We build packing lines, and customers now ask us for the machine at the end of the line as well. We need a floor-standing robot arm that stacks cases and sacks on pallets.

1. It handles 150 kg at the tool face, gripper included. Loads measure up to 800 × 600 mm in plan.
2. It reaches at least 2,400 mm from its turning axis to the tool's axis. At 2,000 mm out, the tool face serves every height from 500 to 1,800 mm above the floor.
3. It swings ±140° at 100°/s or more, raises a load straight up at 1.5 m/s, and turns it ±90° at 160°/s.
4. The load stays level everywhere. In a power failure it neither tips nor drops.
5. Grippers fit the ISO 9409-1-100-6-M8 pattern. They need air at 6 bar through a 10 mm hose and a 12-core signal cable, with no lines hanging outside the arm.
6. Floor space is 900 × 1,400 mm, with M20 anchors. Headroom is 3,000 mm.
7. The complete machine weighs at most 1,700 kg and travels in one crane lift.
8. The supply is 400 V three-phase, with a mean draw of 6 kW.
9. It works indoors in carton dust, two shifts a day, and lasts 20 million picks at full payload.
10. We must be able to run it before a gripper exists, with a removable, off-centre load of at least 30 kg.
11. We expect to sell 60 a year. Works cost should stay below €35,000 without the control cabinet.
12. We are a plate, welding and machining shop. Tooling money is limited to €10,000, and we have no boring mill that takes a large weldment.

The designer's answer:

**Keeping weight out of the arm**

The hard case is 150 kg at arm's length. A plain serial arm puts the elbow motor and reducer, about 90 kg, at the elbow. Its shoulder drive also carries the elbow's moment. I put both drives at the shoulder instead. One swings the lower arm; the other turns a crank, and a rod passes that motion to a tail behind the elbow. The forearm's moment then goes down the rod to the turret.

The load must stay level without power. A driven wrist axis would need another motor, reducer, brake and servo drive, and the cost aim speaks against them. Two levelling rods, joined by a triangle at the elbow, do the job with steel tube. That leaves four driven axes: turret (J1), lower arm (J2), forearm (J3) and tool (J4). Hydraulic cylinders could push hard enough, but throttling valves waste power in every light move, and the mean draw is limited to 6 kW.

The arms are 1,100 and 1,200 mm long. With the elbow open to 155°, shoulder and wrist are 2,246 mm apart. The shoulder stands 230 mm ahead of the turning axis and the tool 240 mm ahead of the wrist, so the reach is 2,716 mm. Arms of 950 and 1,050 mm would just reach 2,400, but at 2,000 mm out and 1,800 mm high the forearm would have to rise 22°. I stop it at 20° to save headroom. A 315 mm plinth lifts the shoulder to 870 mm. Without it the tool face would top out near 1,760 mm at that distance.

**Four drives, one motor for three of them**

At 80° forward, the elbow carries about 344 kg: payload, wrist, forearm and levelling gear. That gives 344 × 9.81 × 1.1 × sin 80° = 3,660 N m. Lower arm and drive rod add about 1,000, so J2 holds some 4,700 N m. A 7.5 kW servo of 48 N m through a 105:1 cycloidal reducer gives 48 × 105 × 0.8 = 4,030, which is too little. A spur stage of 25 and 43 teeth raises this to 6,900 N m, and the speed is still 99°/s. The reducer is rated at 4,900. Its main bearings take 11,000 N m; weight and the drive rod's pull together, about 14 kN at 0.21 m, bring 2.9 kN m, and the twist from swinging an estimated 2.7. J3 needs under 2,700 N m, but gets the same motor and reducer, so we buy and stock one set.

J1 uses that motor too. It stands behind the right cheek, 330 mm from the turning axis. A single gear pair over that distance would need a 239-tooth wheel, 597 mm across, in a turret 540 mm wide. An idler solves it: 25, 72 and 95 teeth, then a hollow 41:1 reducer, 156:1 in all and 115°/s. At full reach the payload alone has 150 × 2.72² = 1,110 kg m², and the whole arm about 2,000. The reducer's rated 3,900 N m then gives 1.95 rad/s², so full speed takes about a second. The static tipping moment is about 10 kN m, against 20 for the reducer's bearings.

For J4, a load of 800 × 600 mm has 150 × (0.8² + 0.6²)/12 = 12.5 kg m². Reaching 180°/s in 0.3 s takes 131 N m. A 1 kW servo with a 100:1 planetary gearbox gives 280.

**Plate instead of castings**

Patterns for turret, arms and crank would use up the tooling money, so the structure is cut and welded S355 plate, with S235 in the plinth and the base shell. Weldments are stress relieved, then machined only at their seats and holes. The forearm is a box of 140 × 150 × 6 mm with four oval openings underneath. In the middle of the last opening before the tail plates begin, 585 mm from the wrist, I estimate 14 MPa under the full load.

The lower arm has two 25 mm sides joined by webs of 8 and 12 mm. Every swing twists it, and the twist must reach the hub on the right side. So the rear web's seams run out on thin horns, the longest of them down the right plate.

The crank is 40 mm plate. Six M24 screws at 272 kN each hold 6 × 272 × 0.15 × 0.056 = 13.7 kN m by friction, more than the drive's 12 kN m peak. Torque-wrench scatter of a fifth can cut this to 11, so six hardened dowels back them, at 155 MPa in shear if they take the peak alone, and in a collision.

The wrist is bolted from aluminium plates, because every kilogram there loads both arm drives. The payload hangs 240 mm ahead of the wrist pivot and pulls on the upper levelling rod. With the forearm 20° up, the lever is only 385 × sin 16° = 106 mm, so the rod carries 186 × 9.81 × 240/106 = 4.1 kN at rest. I make it 60 × 40 × 4 mm tube, with the 60 along its pins, since its two ends are held from opposite sides and it bends that way. The lower rod has a lever of at least 260 mm and carries 1.7 kN at rest: 4 MPa in 40 × 40 × 3 tube, with the bending at its end seams still to be worked out.

Each pivot has two opposed taper roller bearings and a ground spacer, with lip seals against the dust. Grease leaves under the seals and carries dirt out.

**A shoulder we cannot bore**

Both shoulder reducers must share an axis, but we can't bore the turret in line. So the reducers have 0.3 mm of play in the drums' pilots. The fitter centres the reducers with a dial gauge and then tightens them. The crank's hub runs through the arm's left plate in a thin ball bearing. Its retainer sits in a bore 1 mm larger and is tightened last, where the two reducers have put it. The forearm's bearing seats must still be ground in line, on a weldment almost 1.9 m long; we have to find the machine for that.

**When something overruns**

Spring brakes on all motors hold the arm without power: 48 N m × 181 is 8,700 N m at J2, against 4,700. An overrun meets polyurethane bumpers before a brake has closed. I estimate 1,900 J for J2, and its bumpers take 1,950. J3 brings 1,100 J upward, just what its softer bumper takes. Neither has more than 3% in hand, so both need an overrun test on the first machine. That is too little on an estimate, and at J2's forward stop the weight pushes on while the bumper gives 42 mm, which adds up to 4,700 × 0.042/0.27 = 730 J. So a monitored speed limit ahead of these stops and the elbow's must take off 30%: 0.7² leaves 930 and 540 J, and with the weight J2 brings 1,660. Where it has to begin must be worked out, also for both arm drives running into an elbow bumper at once, and whether the weight's push before the bumper, until the brake closes, asks for less speed still; moves near the stops become slower. At J1, a screwed-on lug bends in a full-speed overrun and is then replaced.

**Thirteen lines through the middle**

Cables and air hose rise through a 65 mm bore in the J1 drive. The wrist's lines cross near the shoulder axis, run inside both arms, and end in a loop clipped to the wrist, so no plug takes its swing. The gripper's air outlet and 12-pole socket are in the wrist floor.

**Assembly and service**

The base is bolted to the plinth and the turret lowered onto it. The gear train follows, then the lower arm between the cheeks with the J3 reducer, crank and J2 reducer, then forearm, drive rod, wrist and levelling rods. At each arm pivot fork a bush slides in from the left, so the link enters with 5 mm to spare and needs no shims. Gauge pins and a key set the zeros. The reducers' grease ports and the pivots' nipples are reached from outside; the J1 drain is behind a hand hole in the plinth.

**Against the brief**

- Payload: not shown yet; at rest J2 is at 96% of its reducer's rating, but on estimated masses, so the arm's parts must be weighed. Fast cycles at the farthest reach need pauses or a lighter load: their mean torque must be worked out, and above 4,900 N m J2 needs a larger reducer.
- Reach and heights: met, 2,716 mm, and 500 to 1,800 mm at 2,000 mm out.
- Swing: met, ±165° at 115°/s. Lift: met at 2,000 mm out, with 2.0 m/s or more at every height asked for; missed at the far upper edge of the range, where it drops to 1.2 m/s, and close in with the elbow nearly shut, where it drops to about 0.8. The speed limit ahead of the stops brings these down to about 0.9 and 0.6, and faster arm drives couldn't help there. Question to the buyer: may the lift be slower there? Turning: met, ±180° at 180°/s.
- Level and safe without power: met by rods and brakes for the arm; the gripper must keep its grip without power, too.
- Tool pattern, air and signals: met. No lines outside: met only in part, since they run inside both arms but are open at the joints, most of all in the loop above the wrist. The gripper's own leads must also follow J4 in the open. Closing all this in takes covers that move with the joints and a hollow J4 drive; question to the buyer: may these bows stay open?
- Floor and headroom: met, 780 × 1,230 mm on the floor, and 2,660 mm at the highest point. The shoulder motors overhang the foot; they are 1,378 mm across. The foot has eight holes for M20 anchors, whose pull must be worked out for the buyer's floor.
- Mass: I budget 1,300 kg, but the parts as drawn add up to about 1,500. Both are under 1,700; the first machine must be weighed. Of the three lifting eyes two stand on the left, so the right one carries about half the machine, 750 kg; each is rated for 1,000 at any angle, so its sling may lean 41° from upright at most.
- Supply: met, 400 V three-phase. The mean draw of 6 kW is an estimate, to be tested.
- Dust and life: both to be tested. Among the welds I expect the upper rod's end seams to set the life, at about 29 million picks; reducers, bearings and cables have yet to be calculated.
- Running without a gripper: met, with 38 kg of weight and plate, the weight 205 mm off the axis.
- Cost: not costed; this must be done before release. Equal shoulder drives, levelling rods and plate without patterns serve it. Tooling: no patterns or dies are needed, but the fixtures must be priced against the €10,000.

Two weak spots remain. J3 has no downward stop of its own and relies on the elbow's bumper; with the lower arm far forward the tool meets the floor first, so the monitored limit must cover its height too. And J2 and J3 limit each other through the elbow, so neither has its whole range at every position of the other.

The model that follows has no speed limit ahead of the stops yet, and no covers or hollow J4 drive. I won't release the arm until that limit is set, the cost is worked out and the buyer has answered both questions.

design.py (build123d, millimetres) builds the pieces and their assembly, and ends with product, the parts list, where each made piece names the folder of its shop programs. Its other words: bodies: what moves as one, the first standing still; joins: how the copies of a body hold; joints: a tree, each at 0 in the pose drawn; loops: pins that close a linkage; couples: gears, screws, belts and cables; cables: drawn only; order: each copy with the way it comes from, and how far; show: about six seconds of the product at work; stands: false if it is held, hung or bolted down; mounted: what a wall, door or bench holds; yearly: how many are made in a year; spec: the ratings, loads, sizes and flows of such a product; drives: what moves each axis; tools: tool points with their payload; tolerances: datums, sizes and fits that matter, by piece. Part 1 of 5:

FILE: design.py
"""Four-axis palletizing robot: welded plate, three parallelograms, cycloidal reducers."""
from math import acos, asin, atan2, cos, degrees, hypot, pi, radians, sin, tan

from build123d import *


# ---------------------------------------------------------------- axes and pose
SHOULDER_AHEAD, SHOULDER_HEIGHT = 230, 870
ARM, FOREARM, TAIL = 1100, 1200, 525
TAIL_RISE = 2  # the tail stands this far above the line from wrist to elbow
UPPER_SIDE, UPPER_ANGLE = 385, 144  # short sides of the upper levelling loop, from rearward horizontal
LOWER_SIDE, LOWER_ANGLE = 540, 21  # the same of the lower loop; its rod clears drum and arm with the J2 bumpers fully squeezed
J4_AHEAD, FLANGE_DROP = 240, 230
LEAN, PITCH = 22.5, 12
SLEW, ARM_BACK, ARM_FORWARD, PITCH_UP, PITCH_DOWN = 165, 40, 80, 20, 110  # limits
ELBOW_SHUT, ELBOW_OPEN = 25, 155  # limits of the angle between the two arms
OVERRUN, SLEW_OVERRUN = 1, 2  # from a limit to its bumper

# ---------------------------------------------------------------- shop standards
PITCHES = {3: 0.5, 4: 0.7, 5: 0.8, 6: 1, 8: 1.25, 10: 1.5, 12: 1.75, 16: 2, 20: 2.5, 24: 3}
TAP_DRILL = {3: 2.5, 4: 3.3, 5: 4.2, 6: 5, 8: 6.8, 10: 8.5, 12: 10.2, 16: 14, 20: 17.5, 24: 21}
CLEAR = {3: 3.4, 4: 4.5, 5: 5.5, 6: 6.6, 8: 9, 10: 11, 12: 13.5, 16: 17.5, 20: 22, 24: 25}
CAP_HEAD = {3: (5.5, 2.5), 4: (7, 3), 5: (8.5, 4), 6: (10, 5), 8: (13, 6), 10: (16, 8), 12: (18, 10), 16: (24, 14), 20: (30, 17), 24: (36, 19)}
COUNTERBORE = {6: 11, 8: 15, 12: 20, 16: 26, 20: 33, 24: 40}
COUNTERSINK_D, SUNK = 18, 0.04  # for ISO 10642 M8, whose head then lies so far under the face
THREAD_DEPTH = {8: 20, 10: 22, 12: 24, 24: 45}  # of blind holes
LEAD_IN = 1
EDGE_BREAK = 0.5  # on the cut edges of the large plates, for hands and paint; small pieces are tumbled
SEAT_RELIEF = (1, 3.15)  # at the bottom of a ground cup seat: on the diameter, width
SLIP = 0.02  # off a pin that slides through its cones
PILOT_PLAY = 0.05  # off a spigot
CLOCKING_PLAY = 0.2  # in the hole for a dowel beside a pilot
PRESS = 0.06  # on a shaft that is pressed in
DOWEL_FIT = 0.015  # on a hardened dowel (m6)
RING_FIT = 0.04  # off the seat of a bearing's outer ring (P7)
REDUCER_PLAY = 0.1  # off a reducer's pilot (h8)
CUTTER_RADIUS = 12  # in the inside corners of milled outlines
HOLD_HOLE, HOLD_SINK = 6.6, (15, 6)  # for the screws that hold a plate on the mill's table, and for their heads under a facing cut
WELD_GAP = 0.05  # at a saddle that is welded to a round piece
SETTING_PLAY = 0.2  # in a weldment's pilot, where what goes into it is centred by dial gauge before its screws are drawn up
SKIM, SPOT = 1, 2  # off a broad joint face and off a reducer's seat, after welding
SEAL_OVERSIZE = 0.3  # of the rubber skin of a lip seal or sealing cap, ISO 6194-1
O_CORD, O_WIDTH, O_DEPTH = 3, 4, 2.4  # an O-ring and its room: squeezed 20%
GREASE_THREAD, AIR_THREAD, TOOL_THREAD = (10, 1), (12, 1.5), (16, 1.5)
PORT_DEPTH, NIPPLE_THREAD, NIPPLE_DEPTH = 12, 6, 8  # of the threads at the reducers' grease ports and at the pivots

# ---------------------------------------------------------------- harness
CABLE_D = {"power": 13, "brake": 6, "encoder": 7, "wrist": 8, "air": 10, "tool": 8}
TUBE_LANES = {"power": (11, (115, 25, -160)), "brake": (25, (85, 15, -115)), "encoder": (25, (110, 45, -140)),
              "wrist": (25, (-45, -72)), "air": (13, (-80,)), "tool": (16, (-28,))}  # radius, angles
ARM_LANES = {"wrist": (10, (45, -45)), "air": (10, (-135,)), "tool": (10, (135,))}
CLIP_BORE, CLIP_WALL, CLIP_WIDTH, CLIP_TAB = 22, 2, 16, 25
DECK_CLIP, COVER_CLIPS, COVER_CLIP_TURNS = (235, 45), [(153, 45), (-35, -116)], (0, 55)  # their screws; those on the gear cover keep the J2 and J3 cables down, under heel and crank
# A mast leads the wrist's lines toward the shoulder axis, so that they only bend there, and stay 70 from the front web at full reach.
HARNESS_X, MAST_AT, MAST_ANGLE, MAST_CLIPS = 48, -72, 60, (178, 238)
MAST_PLATE, MAST_WIDTH, MAST_FOOT, MAST_LEG, MAST_BEND, MAST_BOLTS = 6, 46, 45, 250, 10, [(32, -12), (32, 12)]
GROMMET_FLANGE = 3

# ---------------------------------------------------------------- plinth and base
PLINTH_WIDTH, PLINTH_FRONT, PLINTH_REAR, PLINTH_HEIGHT = 640, -300, 790, 315
REAR_PROUD = (30, 10)  # of the rear plate, at the sides and on top
PLINTH_PLATE, PLINTH_WALL, PLINTH_TOE, PLINTH_RIB_AT = 20, 10, 70, 330
PLINTH_LENGTH, PLINTH_MIDDLE = PLINTH_REAR - PLINTH_FRONT, (PLINTH_REAR + PLINTH_FRONT) / 2
WALL_HEIGHT = PLINTH_HEIGHT - 2 * PLINTH_PLATE
PLINTH_OPENING, ANCHOR_HOLE, ANCHOR_INSET, RIB_HOLE = 470, 24, 50, 90
PLINTH_LEDGE = 25  # of the foot, inward from the walls' outer faces
HAND_HOLE = (160, 120)  # behind the sign plate, for the drain plug of J1
SIGN, SIGN_AT, SIGN_SHEET = (330, 235), (-105, 138), 2
PANEL, PANEL_AT, PANEL_SHEET = (300, 200), (-150, 135), 4  # connector plate
HATCH, HATCH_AT, HATCH_SHEET = (200, 160), (180, 135), 2  # battery cover
COVER_LAP = 24
SOCKET, SOCKET_HOLES, SOCKETS_AT = (112, 35), (130, 32), [(-35, 35), (-35, -35)]  # size 24B housings
UNION_AT, UNION_D = (85, 35), 20
EARTH_AT = (30, 135)  # inside the rear wall
BOARD, BOARD_HOLES, BOARD_THICK, BOARD_LIFT, STANDOFF_D = (120, 90), (110, 80), 1.6, 12, 4.2
CELL_PLUS, CELL_ROWS, CELL_PEGS, PEG_HOLE = -45.5, (14, -5), [(2.75, 6), (49.23, -6)], 2.64  # Keystone 2460 AA holders
ENCODER_PORTS, CABINET_PORT = [(x, 34) for x in (-36, -12, 12, 36)], (0, -36)
# Bare clips grip the five cables' braids on a tray round the board: it joins their screens, and takes their pull off the plugs.
TRAY, TRAY_SHEET, TRAY_BEND, TRAY_TONGUE, TRAY_BOLTS = (102, 104), 3, 3, 32, [(-35, 0), (35, 0)]
SCREEN_LEVELS, SCREEN_WALL, SCREEN_WIDTH, SCREEN_TAB, DRIVER_HOLE = (70, 52), 1, 12, 9, 8  # the encoders' clips and the cabinet's, over the cover
BASE_RING_D, BASE_RING, BASE_BOLT_CIRCLE = 590, 40, 546
SHELL_D, SHELL_WALL, SHELL_HEIGHT = 508, 10, 104
BASE_SPIGOT, BASE_DOWEL, BASE_SEAT_D, SPOT_D = 3, 12, 596, 434  # the ring's spigot and dowel, its faced seat on the plinth, the reducer's seat on it
BASE_UNDER = PLINTH_HEIGHT - SKIM - BASE_SPIGOT
BASE_TOP = BASE_UNDER + BASE_RING

# ---------------------------------------------------------------- J1 reducer and gear train
J1_FLANGE_D, J1_FLANGE, J1_BODY_D, J1_BOLT_CIRCLE = 430, 30, 370, 400
J1_OUTPUT_D, J1_OUTPUT_CIRCLE, J1_BOLTS = 300, 220, 16
J1_INPUT_D, J1_INPUT_CIRCLE, J1_HOLLOW, J1_O_RING = 130, 114, 82, 260
J1_RATIO, SHOULDER_RATIO, J4_RATIO = 41, 105, 100
MODULE, BACKLASH, FACE_WIDTH = 2.5, 0.1, 24
PINION_TEETH, INPUT_TEETH, IDLER_TEETH, CENTRE_TEETH = 25, 43, 72, 95
TRAIN_ANGLE = 60
IDLER_OUT = MODULE * (CENTRE_TEETH + IDLER_TEETH) / 2
MOTOR_OUT = IDLER_OUT + MODULE * (IDLER_TEETH + PINION_TEETH) / 2
MOTOR_DROP = MODULE * (PINION_TEETH + INPUT_TEETH) / 2
CAVITY_RADII, CAVITY_RIM = (128, 100, 48), 26
COVER_DOWEL, COVER_DOWEL_DEPTH = 8, 13
PILOT = 4  # depth of a locating recess
PINION_LENGTH, PINION_FACE, PINION_HUB_D = 49, 28, 50
KEY, KEYWAY_TO = (10, 8, 45), 20.8  # DIN 6885 A: 65 MPa at the motor's peak
SPLINE = (8, 32, 38, 6)  # ISO 14, on the shoulder reducers' inputs: 25 MPa at their peak
SPLINE_ROOT, SPLINE_PLAY = SPLINE[2] / 2 + 0.2, 0.08  # the play is that of H11 on d10
END_WASHER_D, END_WASHER = 44, 6
IDLER_BEARING, IDLER_LIP, IDLER_PIN_D, IDLER_COLLAR = (25, 47, 12), 5, 30, 5
TUBE_D, TUBE_BORE, TUBE_SEAT_D, TUBE_COLLAR_D, TUBE_COLLAR, TUBE_LAND, TUBE_LENGTH = 75, 65, 78, 84, 8, 52, 225  # the seal's track passes the cover's bore freely
TUBE_SEAL, HEAD_ROOM = (TUBE_D, 95, 10), (128, 7)
CASE_OPENING, IDLER_ROOM, IDLER_BOSS_D, IDLER_HOLE = 140, 76, 64, 42

# ---------------------------------------------------------------- turret
FLOOR_WIDTH, FLOOR_REAR, FLOOR_UNDER = 540, 420, 460
DECK, GEAR_CASE, SKIRT, J1_COVER = 30, 50, 10, 20
DECK_UNDER = FLOOR_UNDER + GEAR_CASE
DECK_TOP = DECK_UNDER + DECK
COVER_UNDER, COVER_MARGIN = DECK_TOP - SKIM, 4  # the deck is faced under the gear cover and so far round it
COVER_TOP = COVER_UNDER + J1_COVER
# The gear case spreads out under both cheeks as a yoke: holding the payload at full reach puts 33 MPa on the weld at the rear ribs' feet.
YOKE_FRONT, YOKE_REAR, YOKE_NECK = -250, -10, (105, 125)
GEAR_LEVEL, CASE_POCKET = DECK_UNDER + 3, 10
CHEEK_HALF, CHEEK_INSIDE, CHEEK_OUTSIDE, CHEEK_PLATE = 172, 157, 270, 25
FLOOR_FRONT = -SHOULDER_AHEAD - CHEEK_HALF
FLOOR_LENGTH, FLOOR_MIDDLE = FLOOR_REAR - FLOOR_FRONT, (FLOOR_REAR + FLOOR_FRONT) / 2
CHEEK_WIDTH, CHEEK_RISE, RIB_PAST_AXIS = CHEEK_OUTSIDE - CHEEK_INSIDE, SHOULDER_HEIGHT - DECK_TOP, 12
SHELF, SHELF_UNDER = 20, 118
SHELF_WIDTH = (CHEEK_WIDTH - CHEEK_PLATE) / 2
DRUM_D, DRUM_INSIDE = 336, 144
EYE_AT, EYE_BOSS_D, EYE_BOSS, EYE_SEAT, EYE_SHANK = 222, 40, 25, 6, 24
REAR_EYE = (-225, 360)

# ---------------------------------------------------------------- stops and zeros
# A bumper is met before the brake has closed. At full speed and reach, with the payload and 640 J of each rotor, J2 brings 1900 J and J3 1100 J.
# The four hard bumpers take 1950 J in 42 mm, at 95 kN; a steel face spreads the blow. The soft one takes 1100 J in 45 mm, at 50 kN.
# That keeps the reducers within the 24500 N m that they bear in a collision, and the steel behind the bumpers elastic.
BUMPER_D, BUMPER, BUMPER_STUD = 80, 95, (12, 20)
BUMPER_SEAT = BUMPER_D / 2 + 3
# J2: a finger behind the right cheek has a bumper on top for the lower arm's rear edge, and one underneath for its heel.
BACK_STOP_RADIUS, FORWARD_STOP_RADIUS, FORWARD_STOP_ANGLE = 265, 270, -22
FINGER, FINGER_NOSE, FINGER_BACK, HEEL_REACH, HEEL_TIP, HEEL_HOLLOW, STRIKER = 100, 18, 30, 300, 12, 25, 30
STOP_BRACKET, STOP_BRACKET_FOOT, STOP_BRACKET_TOP, WELD_LAND = 40, (25, -215), 35, 12  # thickness, width and level of its foot, angle at which it leaves the drum
STOP_BRACKET_HOLLOW = (310, -130, -70)  # lets the J1 gear cover be lifted out
# J3: the soft bumper stands on the deck, under the end of the crank.
CRANK_BUMPER, CRANK_BUMPER_STUD = 100, (10, 20)
# Elbow shut: a bumper on a bar in the lower arm meets a flat of the crank, in the crank's own plane, so no toggle of crank and rod multiplies its force.
# Elbow open: a bumper on a bar between the tail plates meets an anvil on the lower arm's rear web.
STOP_BAR, SHUT_STOP_AT, SHUT_FLAT, OPEN_STOP_AT = 30, 265, 100, 815
ELBOW_STOP, ELBOW_STOP_ENDS, ELBOW_STOP_WIDTH = 45, 22, 60
# J1: a dog under the turret meets a lug that is screwed on from behind. The drive's peak, 46 kN there, leaves the lug elastic.
# At full speed and reach, 4200 J, the lug bends some 35 degrees inside its holder and is then replaced. It gives way at 150 kN at most,
# on the dog's outer edge; bending and torsion then come to 280 MPa in the dog, which stays straight.
SLEW_BUMPER_D, SLEW_BUMPER, SLEW_BUMPER_STUD = 50, 10, (10, 15)
SLEW_STOP_RADIUS, SLEW_STOP_LEVEL, DOG = 213, 430, (60, 50, 57)
LUG, LUG_ROOT, LUG_FILLET, LUG_FLANGE, LUG_SCREWS = 50, 36, 6, 30, 120
HOLDER, HOLDER_WIDTH, HOLDER_GAP, SHELL_GAP = 30, 160, 80, 20  # the shell's gap is in degrees
GAP_FLOOR = SLEW_STOP_LEVEL - LUG / 2 - 2 - BASE_TOP
# A gauge pin goes through two reamed holes when J1 is square to the plinth, when the lower arm is upright and when the forearm is square to it;
# a gauge key enters two slots when J4 is at zero. The encoders' offsets at these four places are measured once, at the works.
J1_ZERO_PIN, J1_ZERO_ANGLE, ZERO_PIN, ZERO_DEPTH, J2_ZERO_RADIUS, J3_ZERO_RADIUS, J3_ZERO_ANGLE = 12, 135, 8, 12, 152, 135, -30
ZERO_KEY, ZERO_KEY_DEPTH, ZERO_SLOT_RADII = 6, 2, (68, 84)

# ---------------------------------------------------------------- shoulder drives
SERVO, SERVO_FLANGE, SERVO_LENGTH, ENCODER_D, ENCODER_LENGTH = 180, 18, 300, 124, 62
SERVO_SPIGOT, SERVO_CIRCLE, SERVO_SHAFT, SERVO_SHAFT_LENGTH = 114.3, 200, 35, 50  # 180-frame servo face
SERVO_PLUGS = {"power": (165, 50, 108), "brake": (250, 20, 52), "encoder": (328, 32, 92)}  # along the motor, diameter, drop to the elbow
SOCKET_HEIGHT, SHORT_DROP = 22, 44  # J1 has a short encoder plug, which clears the J2 stop
MOTOR_FACE, COVER_POCKET_D, COVER_POCKET = 327, 274, 40  # the cover is faced on both sides
SHOULDER_COVER = MOTOR_FACE - CHEEK_OUTSIDE
SPIGOT_SEAT, SERVO_OPENING, SERVO_O_RING, SERVO_GROOVE = 3.2, 80, 98, 2.2
REDUCER_FACE, REDUCER_FLANGE_D, REDUCER_FLANGE, REDUCER_D, REDUCER_SPIGOT = 150, 325, 25, 280, 9
REDUCER_O_RING, REDUCER_GROOVE_D, REDUCER_GROOVES = 275, 275.3, (87, 124)  # in both pilots, from the output face
REDUCER_CIRCLE, OUTPUT_D, OUTPUT_CIRCLE, CASE_SCREWS, OUTPUT_SCREWS = 302, 220, 190, 24, 18  # every second case screw is under the cover
REDUCER_SETBACK, CASE_SINK, HUB_DOWEL, HUB_DOWEL_AT, HUB_DOWEL_DEPTH = 24, 13, 10, (70, 0), 10
REDUCER_LENGTH, INPUT_SHOULDER = CHEEK_OUTSIDE - REDUCER_FACE, 8
HUB_D, HUB_SKIRT, HUB_PILOT, HUB_SEAL = 240, 20, 150, (240, 270, 15)
HUB_LEAD = (7, 10)  # 20 degree lead-in to the seal's track, DIN 3760: off the diameter, length
SEAL_STOP_D, SEAL_STOP, SEAL_MOUTH_D = 256, 3, 276  # the shoulder behind that seal, and the mouth of its seat
ROOT_BEARING, ROOT_RING_D, ROOT_RING_BORE, ROOT_RING, ROOT_RING_CIRCLE, ROOT_SLEEVE_D = (160, 200, 20), 246, 190, 12, 230, 172
ROOT_SEAT_D, ROOT_SEAT_PLAY = 210, 1  # the retainer carries the bearing's seat, and finds its place in the arm's plate from the two reducers
ROOT_FLOAT = 2.5  # each way, of the root bearing's outer ring in that seat, as the J2 reducer locates the arm
# Grease goes in on top of the drum, beside the seal, passes the whole reducer and leaves at the bottom of the gear cover.
INLET_AT, INLET_SEAT, OUTLET_AT = 168, (14, 1), 30

# ---------------------------------------------------------------- lower arm, crank, drive rod
ARM_INSIDE, ARM_PLATE, ARM_WEB, DIAPHRAGM = 103, 25, 8, 6
ARM_OUTSIDE = ARM_INSIDE + ARM_PLATE
ROOT_RADIUS, HEAD_RADIUS = 150, 105
WINDOWS = [(310, 460, 46, 42), (505, 655, 38, 30), (700, 760, 16, 11)]  # from, to, half widths
ARM_PORT, ARM_PORT_D = (190, 20), 20
DOUBLER_FROM, DOUBLER_RADIUS = 850, 75
FRONT_WEB_AT, FRONT_WEB_SLOPE, FRONT_WEB_LENGTH = 146, 7.5, 975
REAR_WEB_START, REAR_WEB_LENGTH, REAR_WEB_PLATE = (440, -60), 435, 12
# J1 twists the lower arm to and fro, so the seams of its rear web and of the crank's stop end on thin tips, not in square corners.
SEAM_TIP, HEAD_HORN, ROOT_HORNS = 8, 35, (330, 120)  # the long horn leads the twist down the right plate to the hub
ROOT_FORK_RADIUS, ROOT_FORK_ASIDE = 70, 20
STOP_WAIST, STOP_WAIST_LENGTH, STOP_RELIEF = 40, 110, 10
ARM_DIAPHRAGMS, CABLE_SIDE, GROMMET_HOLE = (480, 860), 40, 50
HUB_SEAT_D, DOUBLER_HOLE = 236, 104  # faced for the arm hub; clear of shaft and bush
CRANK_PLATE, CRANK_FACE, CRANK_HUB, CRANK_END = 40, -37, 110, 60
CRANK_PADS = (176, 130)  # faced on both sides, round the hub and round the pin
CRANK_BOSS = CRANK_PLATE - 2 * SPOT
CRANK_BELLY, CRANK_THROAT = (175, 2, 180), 100
CRANK_CIRCLE, CRANK_SPIGOT, CRANK_RECESS, CRANK_SCREW, CRANK_SINK = 112, 60, 8, 24, 16
CRANK_DOWEL, CRANK_DOWEL_CIRCLE, CRANK_DOWEL_LENGTH, CRANK_DOWEL_DEPTH = 16, 128, 50, 25
DOWEL_PLUG_THREAD, DOWEL_PLUG, DOWEL_PLUG_DEPTHS = (18, 1.5), 8, (10.5, 13)  # a plug shuts each dowel in: its length, the depths of thread and core
ROD_PLATE, ROD_DEPTH, ROD_END, ROD_KNEE, ROD_KNEE_RADIUS = 40, 80, 70, (830, 200), 300

# ---------------------------------------------------------------- forearm
BEAM_WIDTH, BEAM_DEPTH, BEAM_PLATE, BEAM_TILT = 140, 150, 6, 7.5
BEAM_LENGTH, BEAM_TOP_FROM, BEAM_BOTTOM_LENGTH = 1225, 170, 1050
OVAL, OVAL_END, OVAL_FIRST, OVAL_PITCH, OVALS = (140, 60), 19, 85, 250, 4
BEAM_DIAPHRAGMS, BEAM_CABLES = (210, 960), (30, -28)  # the cables' hole is up and to the left in the front one; the rear one is turned over
TAIL_PLATE, TAIL_BOSS, TAIL_END, TAIL_APEX = 15, 112, 72, (20, 240)
TAIL_NOSE = [(-515, 106), (-505, 20)]
TAIL_HOLLOWS = [(-185, -70, -80), (175, -62, -60), (400, -48, -65)]
TAIL_COVER_LENGTH = 430
ELBOW_HUB_D, ELBOW_HEAD = 180, (146, 15)

# ---------------------------------------------------------------- pivots: bore, outside, width
SMALL_BEARING, MIDDLE_BEARING, ELBOW_BEARING = (35, 62, 18), (50, 80, 20), (80, 125, 29)  # 32007, 32010, 32016
SMALL_SEAL, MIDDLE_SEAL, ELBOW_SEAL = (45, 62, 8), (60, 80, 8), (100, 125, 12)
SMALL_NUT, MIDDLE_NUT, NUT_PITCH = (35, 52, 8), (50, 70, 11), 1.5  # KM7, KM10
SMALL_MOUTH, MIDDLE_MOUTH, ELBOW_MOUTH, NUT_ROOM, PRELOAD_RING = 12, 10, 14, 16, 8
SMALL_ABUTMENT, MIDDLE_ABUTMENT, ELBOW_ABUTMENT = 41, 56, 90  # at the cones' small ends, inside their cages
SLEEVE_LEAD, BUSH_PROUD = (2, 3), 1  # lead-in to a seal's track: off the diameter, length; a bush's end beyond its fork
SPANNER_HOLE, SPANNER_CIRCLE = (5, 6), 22  # in a pin's head, to hold it while its nut is drawn up
CIRCLIPS, CAP_LAND = {62: (2, 65, 2.15), 80: (2.5, 83.5, 2.65)}, 8  # DIN 472: thickness, the groove's diameter and width; an eye's length beyond its cap
SMALL_GAP, GAP = 3, 5  # between an eye and its plate
SMALL_EYE_D, SMALL_EYE_FLAT, EYE_D = 90, 39, 110
SMALL_EYE = 2 * (SMALL_MOUTH + SMALL_BEARING[2]) + PRELOAD_RING
CRANK_EYE = MIDDLE_MOUTH + 2 * MIDDLE_BEARING[2] + PRELOAD_RING + NUT_ROOM
TAIL_EYE, ELBOW_HUB = BEAM_WIDTH - 2 * GAP, 2 * (ARM_INSIDE - GAP)
SMALL_HEAD, PIN_HEAD, WRIST_HEAD = (50, 6), (70, 5), (76, 15)
LEVEL_PLATE, LEVEL_TUBE, LEVEL_WALL, VENT = 20, 40, 3, 4
UPPER_TUBE_WIDTH, UPPER_TUBE_WALL = 60, 4  # EN 10219; wide along its pins, since triangle and horn stand on opposite sides and bend it
TRIANGLE_BOSS, TRIANGLE_TIP, TRIANGLE_FLANGE, TRIANGLE_CIRCLE = 105, 52, (150, 10), 130
BRACKET_ROOT = 130

# ---------------------------------------------------------------- wrist and tool
WRIST_WIDTH, WRIST_FLOOR, WRIST_DROP, WRIST_FRONT, WRIST_BACK = 200, 15, 155, -345, -73
WRIST_INSIDE = WRIST_WIDTH / 2 - LEVEL_PLATE
WRIST_HUB = 2 * (WRIST_INSIDE - GAP)
WRIST_EAR, WRIST_CHIN, WRIST_BROW = 60, -95, 25
WRIST_SCREWS = [-320, -246, -172, -98]
WRIST_DOWEL, WRIST_DOWEL_DEPTH, WRIST_DOWELS = 6, 11, [-335, -83]
BULKHEAD_AT, BULKHEAD_HEIGHT, BULKHEAD_SCREWS = -139, 135, (16, 67, 118)
BULKHEAD_STEP, WRIST_CLIP_AT = (85, -15), -37  # its left part is lower and carries the clip that ends the harness's loop
J4_PILOT, J4_FLANGE, J4_CIRCLE, J4_BODY_D, J4_HEIGHT = 120, (150, 8), 136, 104, 100
J4_OUTPUT_D, J4_OUTPUT_DROP, J4_OUTPUT_CIRCLE = 100, 27, 82
J4_SERVO, J4_SERVO_LENGTH, J4_SERVO_CIRCLE = 80, 135, 90
J4_BRAKE_AT, J4_ENCODER_AT, AIR_OUTLET_AT, TOOL_SOCKET_AT = 86, 112, (-90, 64), (-90, 32)
FLANGE_D, FLANGE_CIRCLE, FLANGE_RECESS, FLANGE_DOWEL = 125, 100, (63, 6), 8  # ISO 9409-1-100-6-M8
FLANGE_SINK, FLANGE_PIN_DEPTH, J4_DOWEL, J4_DOWEL_DEPTH = 14, 10, 6, 9
FLANGE_LENGTH = FLANGE_DROP - WRIST_DROP - J4_OUTPUT_DROP + PILOT
TOOL_PLATE, TOOL_PLATE_WIDTH, WEIGHT_OUT, WEIGHT, WEIGHT_CIRCLE = 12, 148, 205, (135, 300), 100

EYE_LENGTH = SMALL_EYE + CAP_LAND
LEVEL_ROD_X = -WRIST_WIDTH / 2 - SMALL_GAP - EYE_LENGTH / 2
TRIANGLE_X = LEVEL_ROD_X - EYE_LENGTH / 2 - SMALL_GAP  # inner face of triangle and bracket
TRIANGLE_MOUTH = -ARM_OUTSIDE - ARM_PLATE - GAP - 2
COLLAR_LENGTH = GAP + 2 + MIDDLE_MOUTH
UP, DOWN = (Align.CENTER, Align.CENTER, Align.MIN), (Align.CENTER, Align.CENTER, Align.MAX)
FROM_END, ON_EDGE = (Align.MIN, Align.CENTER), (Align.CENTER, Align.MIN)
OVER = Rot(180, 0, 0)


# ================================================================ sketches and features
def polar(radius, angle, centre=(0, 0)):
    return centre[0] + radius * cos(radians(angle)), centre[1] + radius * sin(radians(angle))


def turned(angle, x, y):
    """The point (x, y) of a frame that is turned by that angle."""
    return polar(y, angle + 90, polar(x, angle))


def circle_of(d, count, start=0, centre=(0, 0)):
    """The places of a bolt circle."""
    return [polar(d / 2, start + 360 * k / count, centre) for k in range(count)]


def corners_of(size, centre=(0, 0), inset=0):
    return [(centre[0] + i * (size[0] / 2 - inset), centre[1] + j * (size[1] / 2 - inset)) for i in (-1, 1) for j in (-1, 1)]


def lanes(table, name):
    radius, angles = table[name]
    return [polar(radius, angle) for angle in angles]


def on_top(z, places=((0, 0),)):
    return Locations(*[Pos(x, y, z) for x, y in places])


def from_below(z, places=((0, 0),)):
    return Locations(*[Pos(x, y, z) * OVER for x, y in places])


def outline(*corners):
    """Straight edges anticlockwise round corners (x, y) and circles (x, y, radius); a negative radius is hollow."""
    stops = [(*c, 0)[:3] for c in corners]
    ahead = stops[1:] + stops[:1]
    normals = [degrees(atan2(b[1] - a[1], b[0] - a[0]) - acos((a[2] - b[2]) / hypot(b[0] - a[0], b[1] - a[1]))) for a, b in zip(stops, ahead)]
    with BuildSketch() as sketch:
        with BuildLine():
            for k, (a, b) in enumerate(zip(stops, ahead)):
                came, goes = normals[k - 1], normals[k]
                if a[2]:
                    sweep = (goes - came) % 360 if a[2] > 0 else -((came - goes) % 360)
                    ThreePointArc(polar(a[2], came, a), polar(a[2], came + sweep / 2, a), polar(a[2], goes, a))
                Line(polar(a[2], goes, a), polar(b[2], goes, b))
        make_face()
    return sketch.sketch


def section(*corners):
    """Half the section of a round piece through corners (diameter, z) or (diameter, z, chamfer)."""
    points, plain = [], [Vector(c[0] / 2, c[1]) for c in corners]
    for k, corner in enumerate(corners):
        here, neighbours = plain[k], (plain[k - 1], plain[(k + 1) % len(plain)])
        points += [here + (p - here).normalized() * corner[2] for p in neighbours] if len(corner) > 2 else [here]
    with BuildSketch(Plane.XZ) as sketch:
        with BuildLine():
            Polyline(*points, close=True)
        make_face()
    return sketch.sketch


def ring_section(bore, outside, length, edge=0.5):
    return section((bore, 0, edge), (outside, 0, edge), (outside, length, edge), (bore, length, edge))


def gear_outline(teeth):
    """Involute teeth of 20 degrees, the first one on +X."""
    pitch = MODULE * teeth / 2
    base, tip, root = pitch * cos(radians(20)), pitch + MODULE, pitch - 1.25 * MODULE
    involute = lambda r: tan(acos(min(base / r, 1))) - acos(min(base / r, 1))
    half = lambda r: degrees((pi * MODULE / 2 - BACKLASH) / (2 * pitch) + involute(pitch) - involute(r))
    start = max(base, root)
    step = 360 / teeth
    with BuildLine() as tooth:
        for hand in (-1, 1):
            ThreePointArc(*[polar(r, hand * half(r)) for r in (start, pitch, tip)])
            if start > root:
                Line(polar(root, hand * half(start)), polar(start, hand * half(start)))
        ThreePointArc(polar(tip, -half(tip)), (tip, 0), polar(tip, half(tip)))
        ThreePointArc(polar(root, half(start)), polar(root, step / 2), polar(root, step - half(start)))
    return Face(Wire([edge.rotate(Axis.Z, k * step) for k in range(teeth) for edge in tooth.edges()]))


def oval():
    """A four-arc oval."""
    a, b = OVAL[0] / 2, OVAL[1] / 2
    flank = (a * a + b * b - 2 * a * OVAL_END) / (2 * (b - OVAL_END))
    x, y = polar(OVAL_END, degrees(atan2(flank - b, a - OVAL_END)), (a - OVAL_END, 0))
    with BuildSketch() as sketch:
        with BuildLine():
            for s in (1, -1):
                ThreePointArc((s * x, -y), (s * a, 0), (s * x, y))
                ThreePointArc((x, s * y), (0, s * b), (-x, s * y))
        make_face()
    return sketch.sketch


def recess(d, depth):
    Cylinder(d / 2, depth, align=DOWN, mode=Mode.SUBTRACT)


def lead_in(d, size=LEAD_IN):
    Cone(d / 2, d / 2 + size, size, align=DOWN, mode=Mode.SUBTRACT)


def cut_rims(face):
    """The outline and the windows of a plate's face, without its round holes."""
    return [face.outer_wire()] + [wire for wire in face.inner_wires() if len(wire.edges()) > 1]


def break_edges(plate):
    """Chamfers the cut rims on both faces of a flat plate."""
    chamfer([edge for face in plate.faces().filter_by(Plane.XY) for wire in cut_rims(face) for edge in wire.edges()], EDGE_BREAK)


def seat(d, depth, size=LEAD_IN):
    """A bored seat with its lead-in."""
    recess(d, depth)
    lead_in(d, size)


def tapped(size):
    """A blind thread, drilled three pitches deeper."""
    recess(size, THREAD_DEPTH[size])
    recess(TAP_DRILL[size], THREAD_DEPTH[size] + round(3 * PITCHES[size]))


def counterbored(size, depth=None):
    Hole(CLEAR[size] / 2)
    recess(COUNTERBORE[size], depth or size + 1)


def keyway(length):
    """DIN 6885 keyway of a 35 mm bore, toward +X."""
    Box(KEYWAY_TO, KEY[0], length, align=(Align.MIN, Align.CENTER, Align.MIN), mode=Mode.SUBTRACT)


def key_seat(z):
    """The seat of a key in a 35 mm shaft, toward +X."""
    with BuildSketch(Plane(origin=(SERVO_SHAFT / 2 - 5, 0, z), x_dir=(0, 0, 1), z_dir=(1, 0, 0))) as slot:
        SlotOverall(KEY[2], KEY[0])
    extrude(slot.sketch, KEY[1], mode=Mode.SUBTRACT)


def grease_way(thread, depth, length):
    """A thread so deep, and its core on through a wall of that length."""
    recess(thread[0], depth)
    recess(thread[0] - thread[1], length)


def face_groove(bore, z, depth, centre=(0, 0)):
    """The groove for an O-ring of that bore, from z up."""
    with BuildSketch(Plane.XY.offset(z)) as groove:
        with Locations(centre):
            Circle((bore + O_CORD + O_WIDTH) / 2)
            Circle((bore + O_CORD - O_WIDTH) / 2, mode=Mode.SUBTRACT)
    extrude(groove.sketch, depth, mode=Mode.SUBTRACT)


def servo_seat(z, centre):
    """Pilot, opening and O-ring groove for a 180-frame servo."""
    with on_top(z, [centre]):
        seat(SERVO_SPIGOT, SPIGOT_SEAT, 0.5)
        Hole(SERVO_OPENING / 2)
    face_groove(SERVO_O_RING, z - SPIGOT_SEAT, -SERVO_GROOVE, centre)


def drill_point(d):
    Cone(0, d / 2, 0.3 * d, align=DOWN, mode=Mode.SUBTRACT)


def dowel_hole(d, z, depth, places):
    """A blind reamed hole with the drill's point."""
    with on_top(z, places):
        seat(d, depth, 0.5)
    with on_top(z - depth, places):
        drill_point(d)


IDLER_AT, J1_MOTOR_AT = polar(IDLER_OUT, TRAIN_ANGLE), polar(MOTOR_OUT, TRAIN_ANGLE)


def train_outline(rim=0):
    """The grease cavity round centre gear, idler and pinion, grown by rim."""
    centre, idler, pinion = [(*at, r + rim) for at, r in zip([(0, 0), IDLER_AT, J1_MOTOR_AT], CAVITY_RADII)]
    return outline(centre, idler, pinion, idler)


ANCHORS = [(x * (PLINTH_WIDTH + PLINTH_TOE) / 2, y * (PLINTH_LENGTH / 2 - ANCHOR_INSET)) for x in (-1, 1) for y in (-1, -1 / 3, 1 / 3, 1)]
BASE_BOLTS, BASE_DOWEL_AT, J1_ZERO = circle_of(BASE_BOLT_CIRCLE, 8, 22.5), polar(BASE_BOLT_CIRCLE / 2, 180), polar(BASE_BOLT_CIRCLE / 2, J1_ZERO_ANGLE)
LUG_BOLTS = [(s * LUG_SCREWS / 2, SLEW_STOP_LEVEL - BASE_TOP) for s in (-1, 1)]
J1_CASE_BOLTS, J1_OUTPUT_BOLTS = circle_of(J1_BOLT_CIRCLE, J1_BOLTS, 11.25), circle_of(J1_OUTPUT_CIRCLE, J1_BOLTS, 11.25)
CENTRE_BOLTS = circle_of(J1_INPUT_CIRCLE, 8)
J1_COVER_BOLTS = [polar(r + CAVITY_RIM / 2, TRAIN_ANGLE + a, at) for at, r, turns in zip([(0, 0), IDLER_AT], CAVITY_RADII, [(80, 130, 180, 230, 280), (-90, 90)]) for a in turns]
J1_COVER_BOLTS += [polar(SERVO_SPIGOT / 2 + 17, a, J1_MOTOR_AT) for a in (0, 90)]
J1_COVER_BOLTS += [polar(CAVITY_RADII[1] + 14 + CAVITY_RIM / 2, TRAIN_ANGLE + a, polar(IDLER_OUT / 2, TRAIN_ANGLE)) for a in (-82, 82)]
J1_COVER_DOWELS = [polar(r + CAVITY_RIM / 2, TRAIN_ANGLE + a, at) for at, r, a in zip([(0, 0), IDLER_AT], CAVITY_RADII, (255, 70))]
J1_GREASE_PORTS, J1_DRAIN = [polar(105, 150), polar(105, 215)], polar(130, -120)  # nipple and vent in the cover, drain under the reducer
CLIP_BOLTS, MAST_X = [(s * DECK_CLIP[0], DECK_CLIP[1]) for s in (1, -1)], HARNESS_X - CLIP_BORE / 2 + MAST_WIDTH / 2
HARNESS_BOLTS = COVER_CLIPS + [(MAST_X - y, MAST_AT + x) for x, y in MAST_BOLTS]
SERVO_BOLTS = circle_of(SERVO_CIRCLE, 4, 45)
CASE_BOLTS, OUTPUT_BOLTS = circle_of(REDUCER_CIRCLE, CASE_SCREWS), circle_of(OUTPUT_CIRCLE, OUTPUT_SCREWS, 10)
SUNK_BOLTS, COVER_BOLTS = CASE_BOLTS[::2], CASE_BOLTS[1::2]
ROOT_RING_BOLTS, CRANK_BOLTS = circle_of(ROOT_RING_CIRCLE, 12), circle_of(CRANK_CIRCLE, 6)
CRANK_DOWELS = circle_of(CRANK_DOWEL_CIRCLE, 6, 30)
DRUM_ZERO, ARM_ZERO, CRANK_ZERO, ELBOW_ZERO = (0, J2_ZERO_RADIUS), (J2_ZERO_RADIUS, 0), polar(J3_ZERO_RADIUS, J3_ZERO_ANGLE), polar(J3_ZERO_RADIUS, J3_ZERO_ANGLE + TAIL_RISE - 90)
TRIANGLE_BOLTS = circle_of(TRIANGLE_CIRCLE, 6)
J4_BOLTS, J4_OUTPUT_BOLTS, J4_DOWEL_AT = circle_of(J4_CIRCLE, 8, 22.5), circle_of(J4_OUTPUT_CIRCLE, 6, 15), polar(J4_OUTPUT_CIRCLE / 2, 105)
FLANGE_BOLTS, FLANGE_PIN = circle_of(FLANGE_CIRCLE, 6, 30), (FLANGE_CIRCLE / 2, 0)
WEIGHT_BOLTS = circle_of(WEIGHT_CIRCLE, 4, 45)
WRIST_FLOOR_BOLTS, WRIST_FLOOR_DOWELS = [[(x, s * (WRIST_WIDTH - LEVEL_PLATE) / 2) for x in row for s in (-1, 1)] for row in (WRIST_SCREWS, WRIST_DOWELS)]
UPPER_PIN, LOWER_PIN, TAIL_PIN = polar(UPPER_SIDE, UPPER_ANGLE), polar(LOWER_SIDE, LOWER_ANGLE), polar(TAIL, TAIL_RISE)
ELBOW_IN_BEAM = polar(FOREARM, -BEAM_TILT)
CASE_HOLDS = [(s * 110, -215) for s in (-1, 1)] + [polar(CAVITY_RADII[2] + 18, TRAIN_ANGLE, J1_MOTOR_AT)]  # through gear case and deck
PLINTH_HOLDS, BASE_HOLDS = corners_of((560, 600), (0, 60)), circle_of((SPOT_D + PLINTH_OPENING) / 2, 4)
DRUM_HOLDS, CRANK_HOLD = [polar(REDUCER_CIRCLE / 2, 90 + s * 82.5) for s in (-1, 1)], (TAIL - 95, -20)  # the drums' are in line through both
BRACKET_HOLDS = [(200, -30), (390, 120)]
ARM_HOLDS, TAIL_HOLDS = [(790, v) for v in (-20, 20)], [(110, 150), (440, 50)]  # in line through both sides

ARM_TAPER = degrees(asin((ROOT_RADIUS - HEAD_RADIUS) / ARM))
BACK_STOP_ANGLE, HEEL_ANGLE = 90 - ARM_BACK - OVERRUN + ARM_TAPER, FORWARD_STOP_ANGLE - 90 - ARM_FORWARD - OVERRUN
SHUT_ANGLE, CRANK_X = ELBOW_SHUT - OVERRUN - TAIL_RISE, CRANK_FACE - CRANK_BOSS / 2  # from crank to lower arm at the stop; the crank's middle plane
CRANK_BUMPER_AT = (CRANK_X, round(polar(TAIL, PITCH_UP + OVERRUN - TAIL_RISE)[0]) - SHOULDER_AHEAD)

# Where each pivot's grease nipple stands: diameter, place along the pin, angle. A capped eye is fed at its closed end and an open one
# between its bearings, so that the grease passes both and leaves under the seals, whose lips look outward
NIPPLES = {name: Rot(0, 0, angle) * Pos(d / 2, 0, z) * Rot(0, 90, 0) for name, (d, z, angle) in {
    "Levelling eye": (SMALL_EYE_D, SMALL_EYE - SMALL_MOUTH, 180), "Crank eye": (EYE_D, CRANK_EYE - NUT_ROOM, 180), "Triangle hub": (EYE_D, CRANK_EYE - NUT_ROOM, 90),
    "Tail eye": (EYE_D, TAIL_EYE / 2, 0), "Wrist hub": (EYE_D, WRIST_HUB / 2, 160), "Elbow hub": (ELBOW_HUB_D, ELBOW_HUB / 2 + 35, 60)}.items()}


def nipple_way(name):
    """Half the radius takes the hole through the wall of every eye."""
    return round(hypot(NIPPLES[name].position.X, NIPPLES[name].position.Y) / 2)


def nipple_hole(name):
    with Locations(NIPPLES[name]):
        grease_way((NIPPLE_THREAD, PITCHES[NIPPLE_THREAD]), NIPPLE_DEPTH, nipple_way(name))


def between_webs(u):
    """The room between the lower arm's rear and front web, u along the arm."""
    rear = REAR_WEB_START[1] + REAR_WEB_PLATE
    front = FRONT_WEB_AT - u * tan(radians(FRONT_WEB_SLOPE)) - ARM_WEB / cos(radians(FRONT_WEB_SLOPE))
    return rear, front


# ================================================================ plinth and base
def make_plinth_foot():
    with BuildPart() as foot:
        with BuildSketch():
            RectangleRounded(PLINTH_WIDTH + 2 * PLINTH_TOE, PLINTH_LENGTH + 2 * PLINTH_TOE, 20)
            RectangleRounded(PLINTH_WIDTH - 2 * PLINTH_LEDGE, PLINTH_LENGTH - 2 * PLINTH_LEDGE, 20, mode=Mode.SUBTRACT)
        extrude(amount=PLINTH_PLATE)
        break_edges(foot)
        with on_top(PLINTH_PLATE, ANCHORS):
            seat(ANCHOR_HOLE, PLINTH_PLATE, EDGE_BREAK)
    return foot.part


def make_plinth_front():
    with BuildPart() as wall:
        with BuildSketch():
            Rectangle(PLINTH_WIDTH, WALL_HEIGHT, align=ON_EDGE)
            with Locations(SIGN_AT):
                RectangleRounded(*HAND_HOLE, 30, mode=Mode.SUBTRACT)
        extrude(amount=PLINTH_WALL)
        break_edges(wall)
        with on_top(PLINTH_WALL, corners_of(SIGN, SIGN_AT, COVER_LAP / 2)):
            Hole(6 / 2)
    return wall.part


def make_plinth_rear():
    with BuildPart() as wall:
        with BuildSketch():
            Rectangle(PLINTH_WIDTH + 2 * REAR_PROUD[0], WALL_HEIGHT + PLINTH_PLATE + REAR_PROUD[1], align=ON_EDGE)
            for size, at in ((PANEL, PANEL_AT), (HATCH, HATCH_AT)):
                with Locations(at):
                    RectangleRounded(size[0] - 2 * COVER_LAP, size[1] - 2 * COVER_LAP, 10, mode=Mode.SUBTRACT)
        extrude(amount=PLINTH_WALL)
        break_edges(wall)
        with on_top(PLINTH_WALL, corners_of(PANEL, PANEL_AT, COVER_LAP / 2) + corners_of(HATCH, HATCH_AT, COVER_LAP / 2) + [EARTH_AT]):
            Hole(6 / 2)
    return wall.part


def make_plinth_side():
    with BuildPart() as wall:
        with BuildSketch():
            Rectangle(PLINTH_LENGTH - 2 * PLINTH_WALL, WALL_HEIGHT, align=ON_EDGE)
        extrude(amount=PLINTH_WALL)
        break_edges(wall)
    return wall.part


def make_plinth_rib():
    with BuildPart() as rib:
        with BuildSketch():
            Rectangle(PLINTH_WIDTH - 2 * PLINTH_WALL, WALL_HEIGHT, align=ON_EDGE)
            with Locations((0, WALL_HEIGHT / 2)):
                Circle(RIB_HOLE / 2, mode=Mode.SUBTRACT)
            with Locations(*[(s * 185, WALL_HEIGHT / 2) for s in (-1, 1)]):
                RectangleRounded(170, 170, 40, mode=Mode.SUBTRACT)
        extrude(amount=PLINTH_WALL)
        break_edges(rib)
    return rib.part


def make_plinth_top():
    with BuildPart() as top:
        with BuildSketch():
            with Locations((0, PLINTH_FRONT)):
                Rectangle(PLINTH_WIDTH, PLINTH_LENGTH - PLINTH_WALL, align=ON_EDGE)
        extrude(amount=PLINTH_PLATE)
        break_edges(top)
        with on_top(PLINTH_PLATE):
            recess(BASE_SEAT_D, SKIM)
        with on_top(PLINTH_PLATE - SKIM):
            seat(PLINTH_OPENING, PLINTH_PLATE, 0.5)
        with on_top(PLINTH_PLATE - SKIM, [BASE_DOWEL_AT]):
            seat(BASE_DOWEL, PLINTH_PLATE, 0.5)
        with on_top(PLINTH_PLATE, BASE_BOLTS):
            Hole(20 / 2)
        with on_top(PLINTH_PLATE, PLINTH_HOLDS):
            Hole(HOLD_HOLE / 2)
    return top.part


def cover_sketch(size):
    with BuildSketch() as sketch:
        RectangleRounded(*size, 6)
        with Locations(*corners_of(size, inset=COVER_LAP / 2)):
            Circle(CLEAR[6] / 2, mode=Mode.SUBTRACT)
    return sketch.sketch


def make_sign_plate():
    with BuildPart() as plate:
        extrude(cover_sketch(SIGN), SIGN_SHEET)
        break_edges(plate)
    return plate.part


def make_connector_plate():
    with BuildPart() as plate:
        extrude(cover_sketch(PANEL), PANEL_SHEET)
        with BuildSketch():
            with Locations(*SOCKETS_AT):
                RectangleRounded(*SOCKET, 2)
            with Locations(UNION_AT):
                Circle(UNION_D / 2 + 0.25)
        extrude(amount=PANEL_SHEET, mode=Mode.SUBTRACT)
        with on_top(PANEL_SHEET, [p for at in SOCKETS_AT for p in corners_of(SOCKET_HOLES, at)]):
            Hole(4 / 2)
    return plate.part


def make_battery_cover():
    with BuildPart() as plate:
        extrude(cover_sketch(HATCH), HATCH_SHEET)
        with on_top(HATCH_SHEET, corners_of(BOARD_HOLES)):
            Hole(STANDOFF_D / 2)
        with on_top(HATCH_SHEET, TRAY_BOLTS):
            Hole(CLEAR[4] / 2)
    return plate.part


TRAY_INSIDE, TRAY_HEIGHTS = TRAY[1] / 2 - TRAY_SHEET, [level + SCREEN_WIDTH / 2 + 2 for level in SCREEN_LEVELS]
# Each clip's screw, looking into the tray: four on the flange and, last, the cabinet cable's on the tongue.
SCREEN_CLIPS = [Location(Plane(origin=(x - s * SCREEN_TAB, s * TRAY_INSIDE, level), x_dir=(0, 0, 1), z_dir=(0, -s, 0)))
                for ports, s, level in zip((ENCODER_PORTS, [CABINET_PORT]), (1, -1), SCREEN_LEVELS) for x, _ in ports]
DRIVER_WAY = Pos(0, 2 * TRAY_INSIDE) * SCREEN_CLIPS[-1] * OVER

def make_screen_tray():
    with BuildPart() as tray:
        with BuildSketch(Plane.YZ) as channel:
            Rectangle(TRAY[1], TRAY_HEIGHTS[0], align=ON_EDGE)
            fillet(channel.vertices().group_by(Axis.Y)[0], TRAY_BEND + TRAY_SHEET)
            with Locations((0, TRAY_SHEET)):
                RectangleRounded(2 * TRAY_INSIDE, 2 * TRAY_HEIGHTS[0], TRAY_BEND, align=ON_EDGE, mode=Mode.SUBTRACT)
        extrude(amount=TRAY[0] / 2, both=True)
        with BuildSketch(Plane.XZ.offset(TRAY_INSIDE - 2 * TRAY_BEND)):
            Rectangle(TRAY[0], TRAY_HEIGHTS[0], align=ON_EDGE)
            Rectangle(TRAY_TONGUE, TRAY_HEIGHTS[1], align=ON_EDGE, mode=Mode.SUBTRACT)
        extrude(amount=TRAY_SHEET + 2 * TRAY_BEND, mode=Mode.SUBTRACT)
        with on_top(TRAY_SHEET, TRAY_BOLTS):
            recess(4, TRAY_SHEET)
        with Locations(*SCREEN_CLIPS):
            recess(4, TRAY_SHEET)
        with Locations(DRIVER_WAY):
            recess(DRIVER_HOLE, TRAY_SHEET)
    return tray.part


def make_encoder_battery_board():
    with BuildPart() as board:
        with BuildSketch():
            Rectangle(*BOARD)
            with Locations(*corners_of(BOARD_HOLES)):
                Circle(3.2 / 2, mode=Mode.SUBTRACT)
            with Locations(*[(CELL_PLUS + x, row + y) for row in CELL_ROWS for x, y in CELL_PEGS]):
                Circle(PEG_HOLE / 2, mode=Mode.SUBTRACT)
        extrude(amount=BOARD_THICK)
    return board.part


def make_base_ring():
    with BuildPart() as ring:
        spigot = PLINTH_OPENING - 2 * PILOT_PLAY
        revolve(section((0, 0), (spigot, 0), (spigot, BASE_SPIGOT), (BASE_RING_D, BASE_SPIGOT, EDGE_BREAK), (BASE_RING_D, BASE_RING, EDGE_BREAK), (0, BASE_RING)))
        with on_top(BASE_RING):
            recess(SPOT_D, SPOT)
        with on_top(BASE_RING - SPOT):
            seat(J1_BODY_D, BASE_RING)
        with from_below(0, J1_CASE_BOLTS):
            counterbored(16)
        with on_top(BASE_RING, BASE_BOLTS):
            Hole(CLEAR[20] / 2)
        with on_top(BASE_RING, BASE_HOLDS):
            Hole(HOLD_HOLE / 2)
        for d, place in ((BASE_DOWEL, BASE_DOWEL_AT), (J1_ZERO_PIN, J1_ZERO)):
            with on_top(BASE_RING, [place]):
                seat(d, BASE_RING, 0.5)
    return ring.part


def make_base_shell():
    with BuildPart() as shell:
        with BuildSketch():
            Circle(SHELL_D / 2)
            Circle(SHELL_D / 2 - SHELL_WALL, mode=Mode.SUBTRACT)
        extrude(amount=SHELL_HEIGHT)
        with BuildSketch(Plane.XY.offset(GAP_FLOOR)):  # for the stop's lug
            add(outline((0, 0), polar(SHELL_D, 90 - SHELL_GAP / 2), polar(SHELL_D, 90 + SHELL_GAP / 2)))
        extrude(amount=SHELL_HEIGHT, mode=Mode.SUBTRACT)
    return shell.part


# ================================================================ stops
LUG_SEAT = SHELL_D / 2 + HOLDER


def make_slew_stop_holder():
    with BuildPart() as holder:
        with BuildSketch() as plan:
            Rectangle(HOLDER_WIDTH, SHELL_HEIGHT, align=ON_EDGE)
            with Locations((0, GAP_FLOOR)):
                Rectangle(HOLDER_GAP, SHELL_HEIGHT, align=ON_EDGE, mode=Mode.SUBTRACT)
            fillet(plan.vertices().group_by(Axis.Y)[1], LUG_FILLET)
        extrude(amount=HOLDER)
        with on_top(HOLDER, LUG_BOLTS):
            Hole(16 / 2)
    return holder.part


def make_slew_stop_lug():
    """Drawn about the J1 axis; each face of its wedge lies flat on one of the dog's bumpers."""
    with BuildPart() as lug:
        slope = 180 - SLEW - SLEW_OVERRUN
        tip = turned(90 - slope, SLEW_STOP_RADIUS - SLEW_BUMPER_D / 2, DOG[0] / 2 + SLEW_BUMPER)
        half = [tip, (LUG_ROOT / 2, tip[1] + (LUG_ROOT / 2 - tip[0]) / tan(radians(slope))), (LUG_ROOT / 2 + LUG_FILLET, LUG_SEAT - LUG_FILLET, -LUG_FILLET),
                (HOLDER_WIDTH / 2, LUG_SEAT), (HOLDER_WIDTH / 2, LUG_SEAT + LUG_FLANGE)]
        extrude(outline(*half, *[(-x, *rest) for x, *rest in half[::-1]]), LUG)
        with Locations(*[Location((x, LUG_SEAT + LUG_FLANGE, LUG / 2), (-90, 0, 0)) for x, _ in LUG_BOLTS]):
            recess(CLEAR[16], LUG_FLANGE)
    return lug.part


DOG_BUMPER = SLEW_STOP_LEVEL - FLOOR_UNDER + DOG[2]


def make_slew_stop_dog():
    with BuildPart() as dog:
        Box(*DOG, align=UP)
        with Locations(Location((DOG[0] / 2, 0, DOG_BUMPER), (0, 90, 0))):
            Hole(SLEW_BUMPER_STUD[0] / 2)
    return dog.part


def under_finger(along, up=0):
    return turned(FORWARD_STOP_ANGLE, FORWARD_STOP_RADIUS + along, BUMPER + up)


def over_finger(along, down=0):
    return turned(BACK_STOP_ANGLE, BACK_STOP_RADIUS + along, -ROOT_RADIUS - BUMPER - down)


FINGER_BUMPERS = [Pos(*over_finger(0), BUMPER_D / 2) * Rot(0, 0, BACK_STOP_ANGLE) * Rot(-90, 0, 0), Pos(*under_finger(0), BUMPER_D / 2) * Rot(0, 0, FORWARD_STOP_ANGLE) * Rot(90, 0, 0)]


def make_arm_stop():
    """The finger, drawn about the shoulder axis."""
    with BuildPart() as finger:
        extrude(outline(under_finger(-BUMPER_SEAT), under_finger(BUMPER_SEAT), over_finger(BUMPER_SEAT, FINGER_BACK), over_finger(BUMPER_SEAT), over_finger(-BUMPER_SEAT),
                        under_finger(-BUMPER_SEAT, FINGER_NOSE)), FINGER)
        with Locations(FINGER_BUMPERS[0]):
            recess(BUMPER_STUD[0], 2 * FINGER_BACK)
        with Locations(FINGER_BUMPERS[1]):
            tapped(BUMPER_STUD[0])
    return finger.part


def make_arm_stop_bracket():
    """Carries the finger; it is welded to the drum and to the rear rib, down to where that has its whole thickness."""
    with BuildPart() as bracket:
        (width, level), reach = STOP_BRACKET_FOOT, BUMPER_SEAT + WELD_LAND
        with BuildSketch():
            add(outline((CHEEK_HALF, level), (CHEEK_HALF + width, level), STOP_BRACKET_HOLLOW, under_finger(reach, -WELD_LAND), over_finger(reach, FINGER_BACK + WELD_LAND),
                        over_finger(reach, -WELD_LAND), polar(DRUM_D / 2 - 1, STOP_BRACKET_TOP), (DRUM_D / 4, RIB_PAST_AXIS), (CHEEK_HALF, RIB_PAST_AXIS)))
            Circle(DRUM_D / 2 + WELD_GAP, mode=Mode.SUBTRACT)
            with Locations((CHEEK_HALF, RIB_PAST_AXIS)):  # passes the rib's own seam
                Circle(WELD_LAND, mode=Mode.SUBTRACT)
        extrude(amount=STOP_BRACKET)
        break_edges(bracket)
    return bracket.part
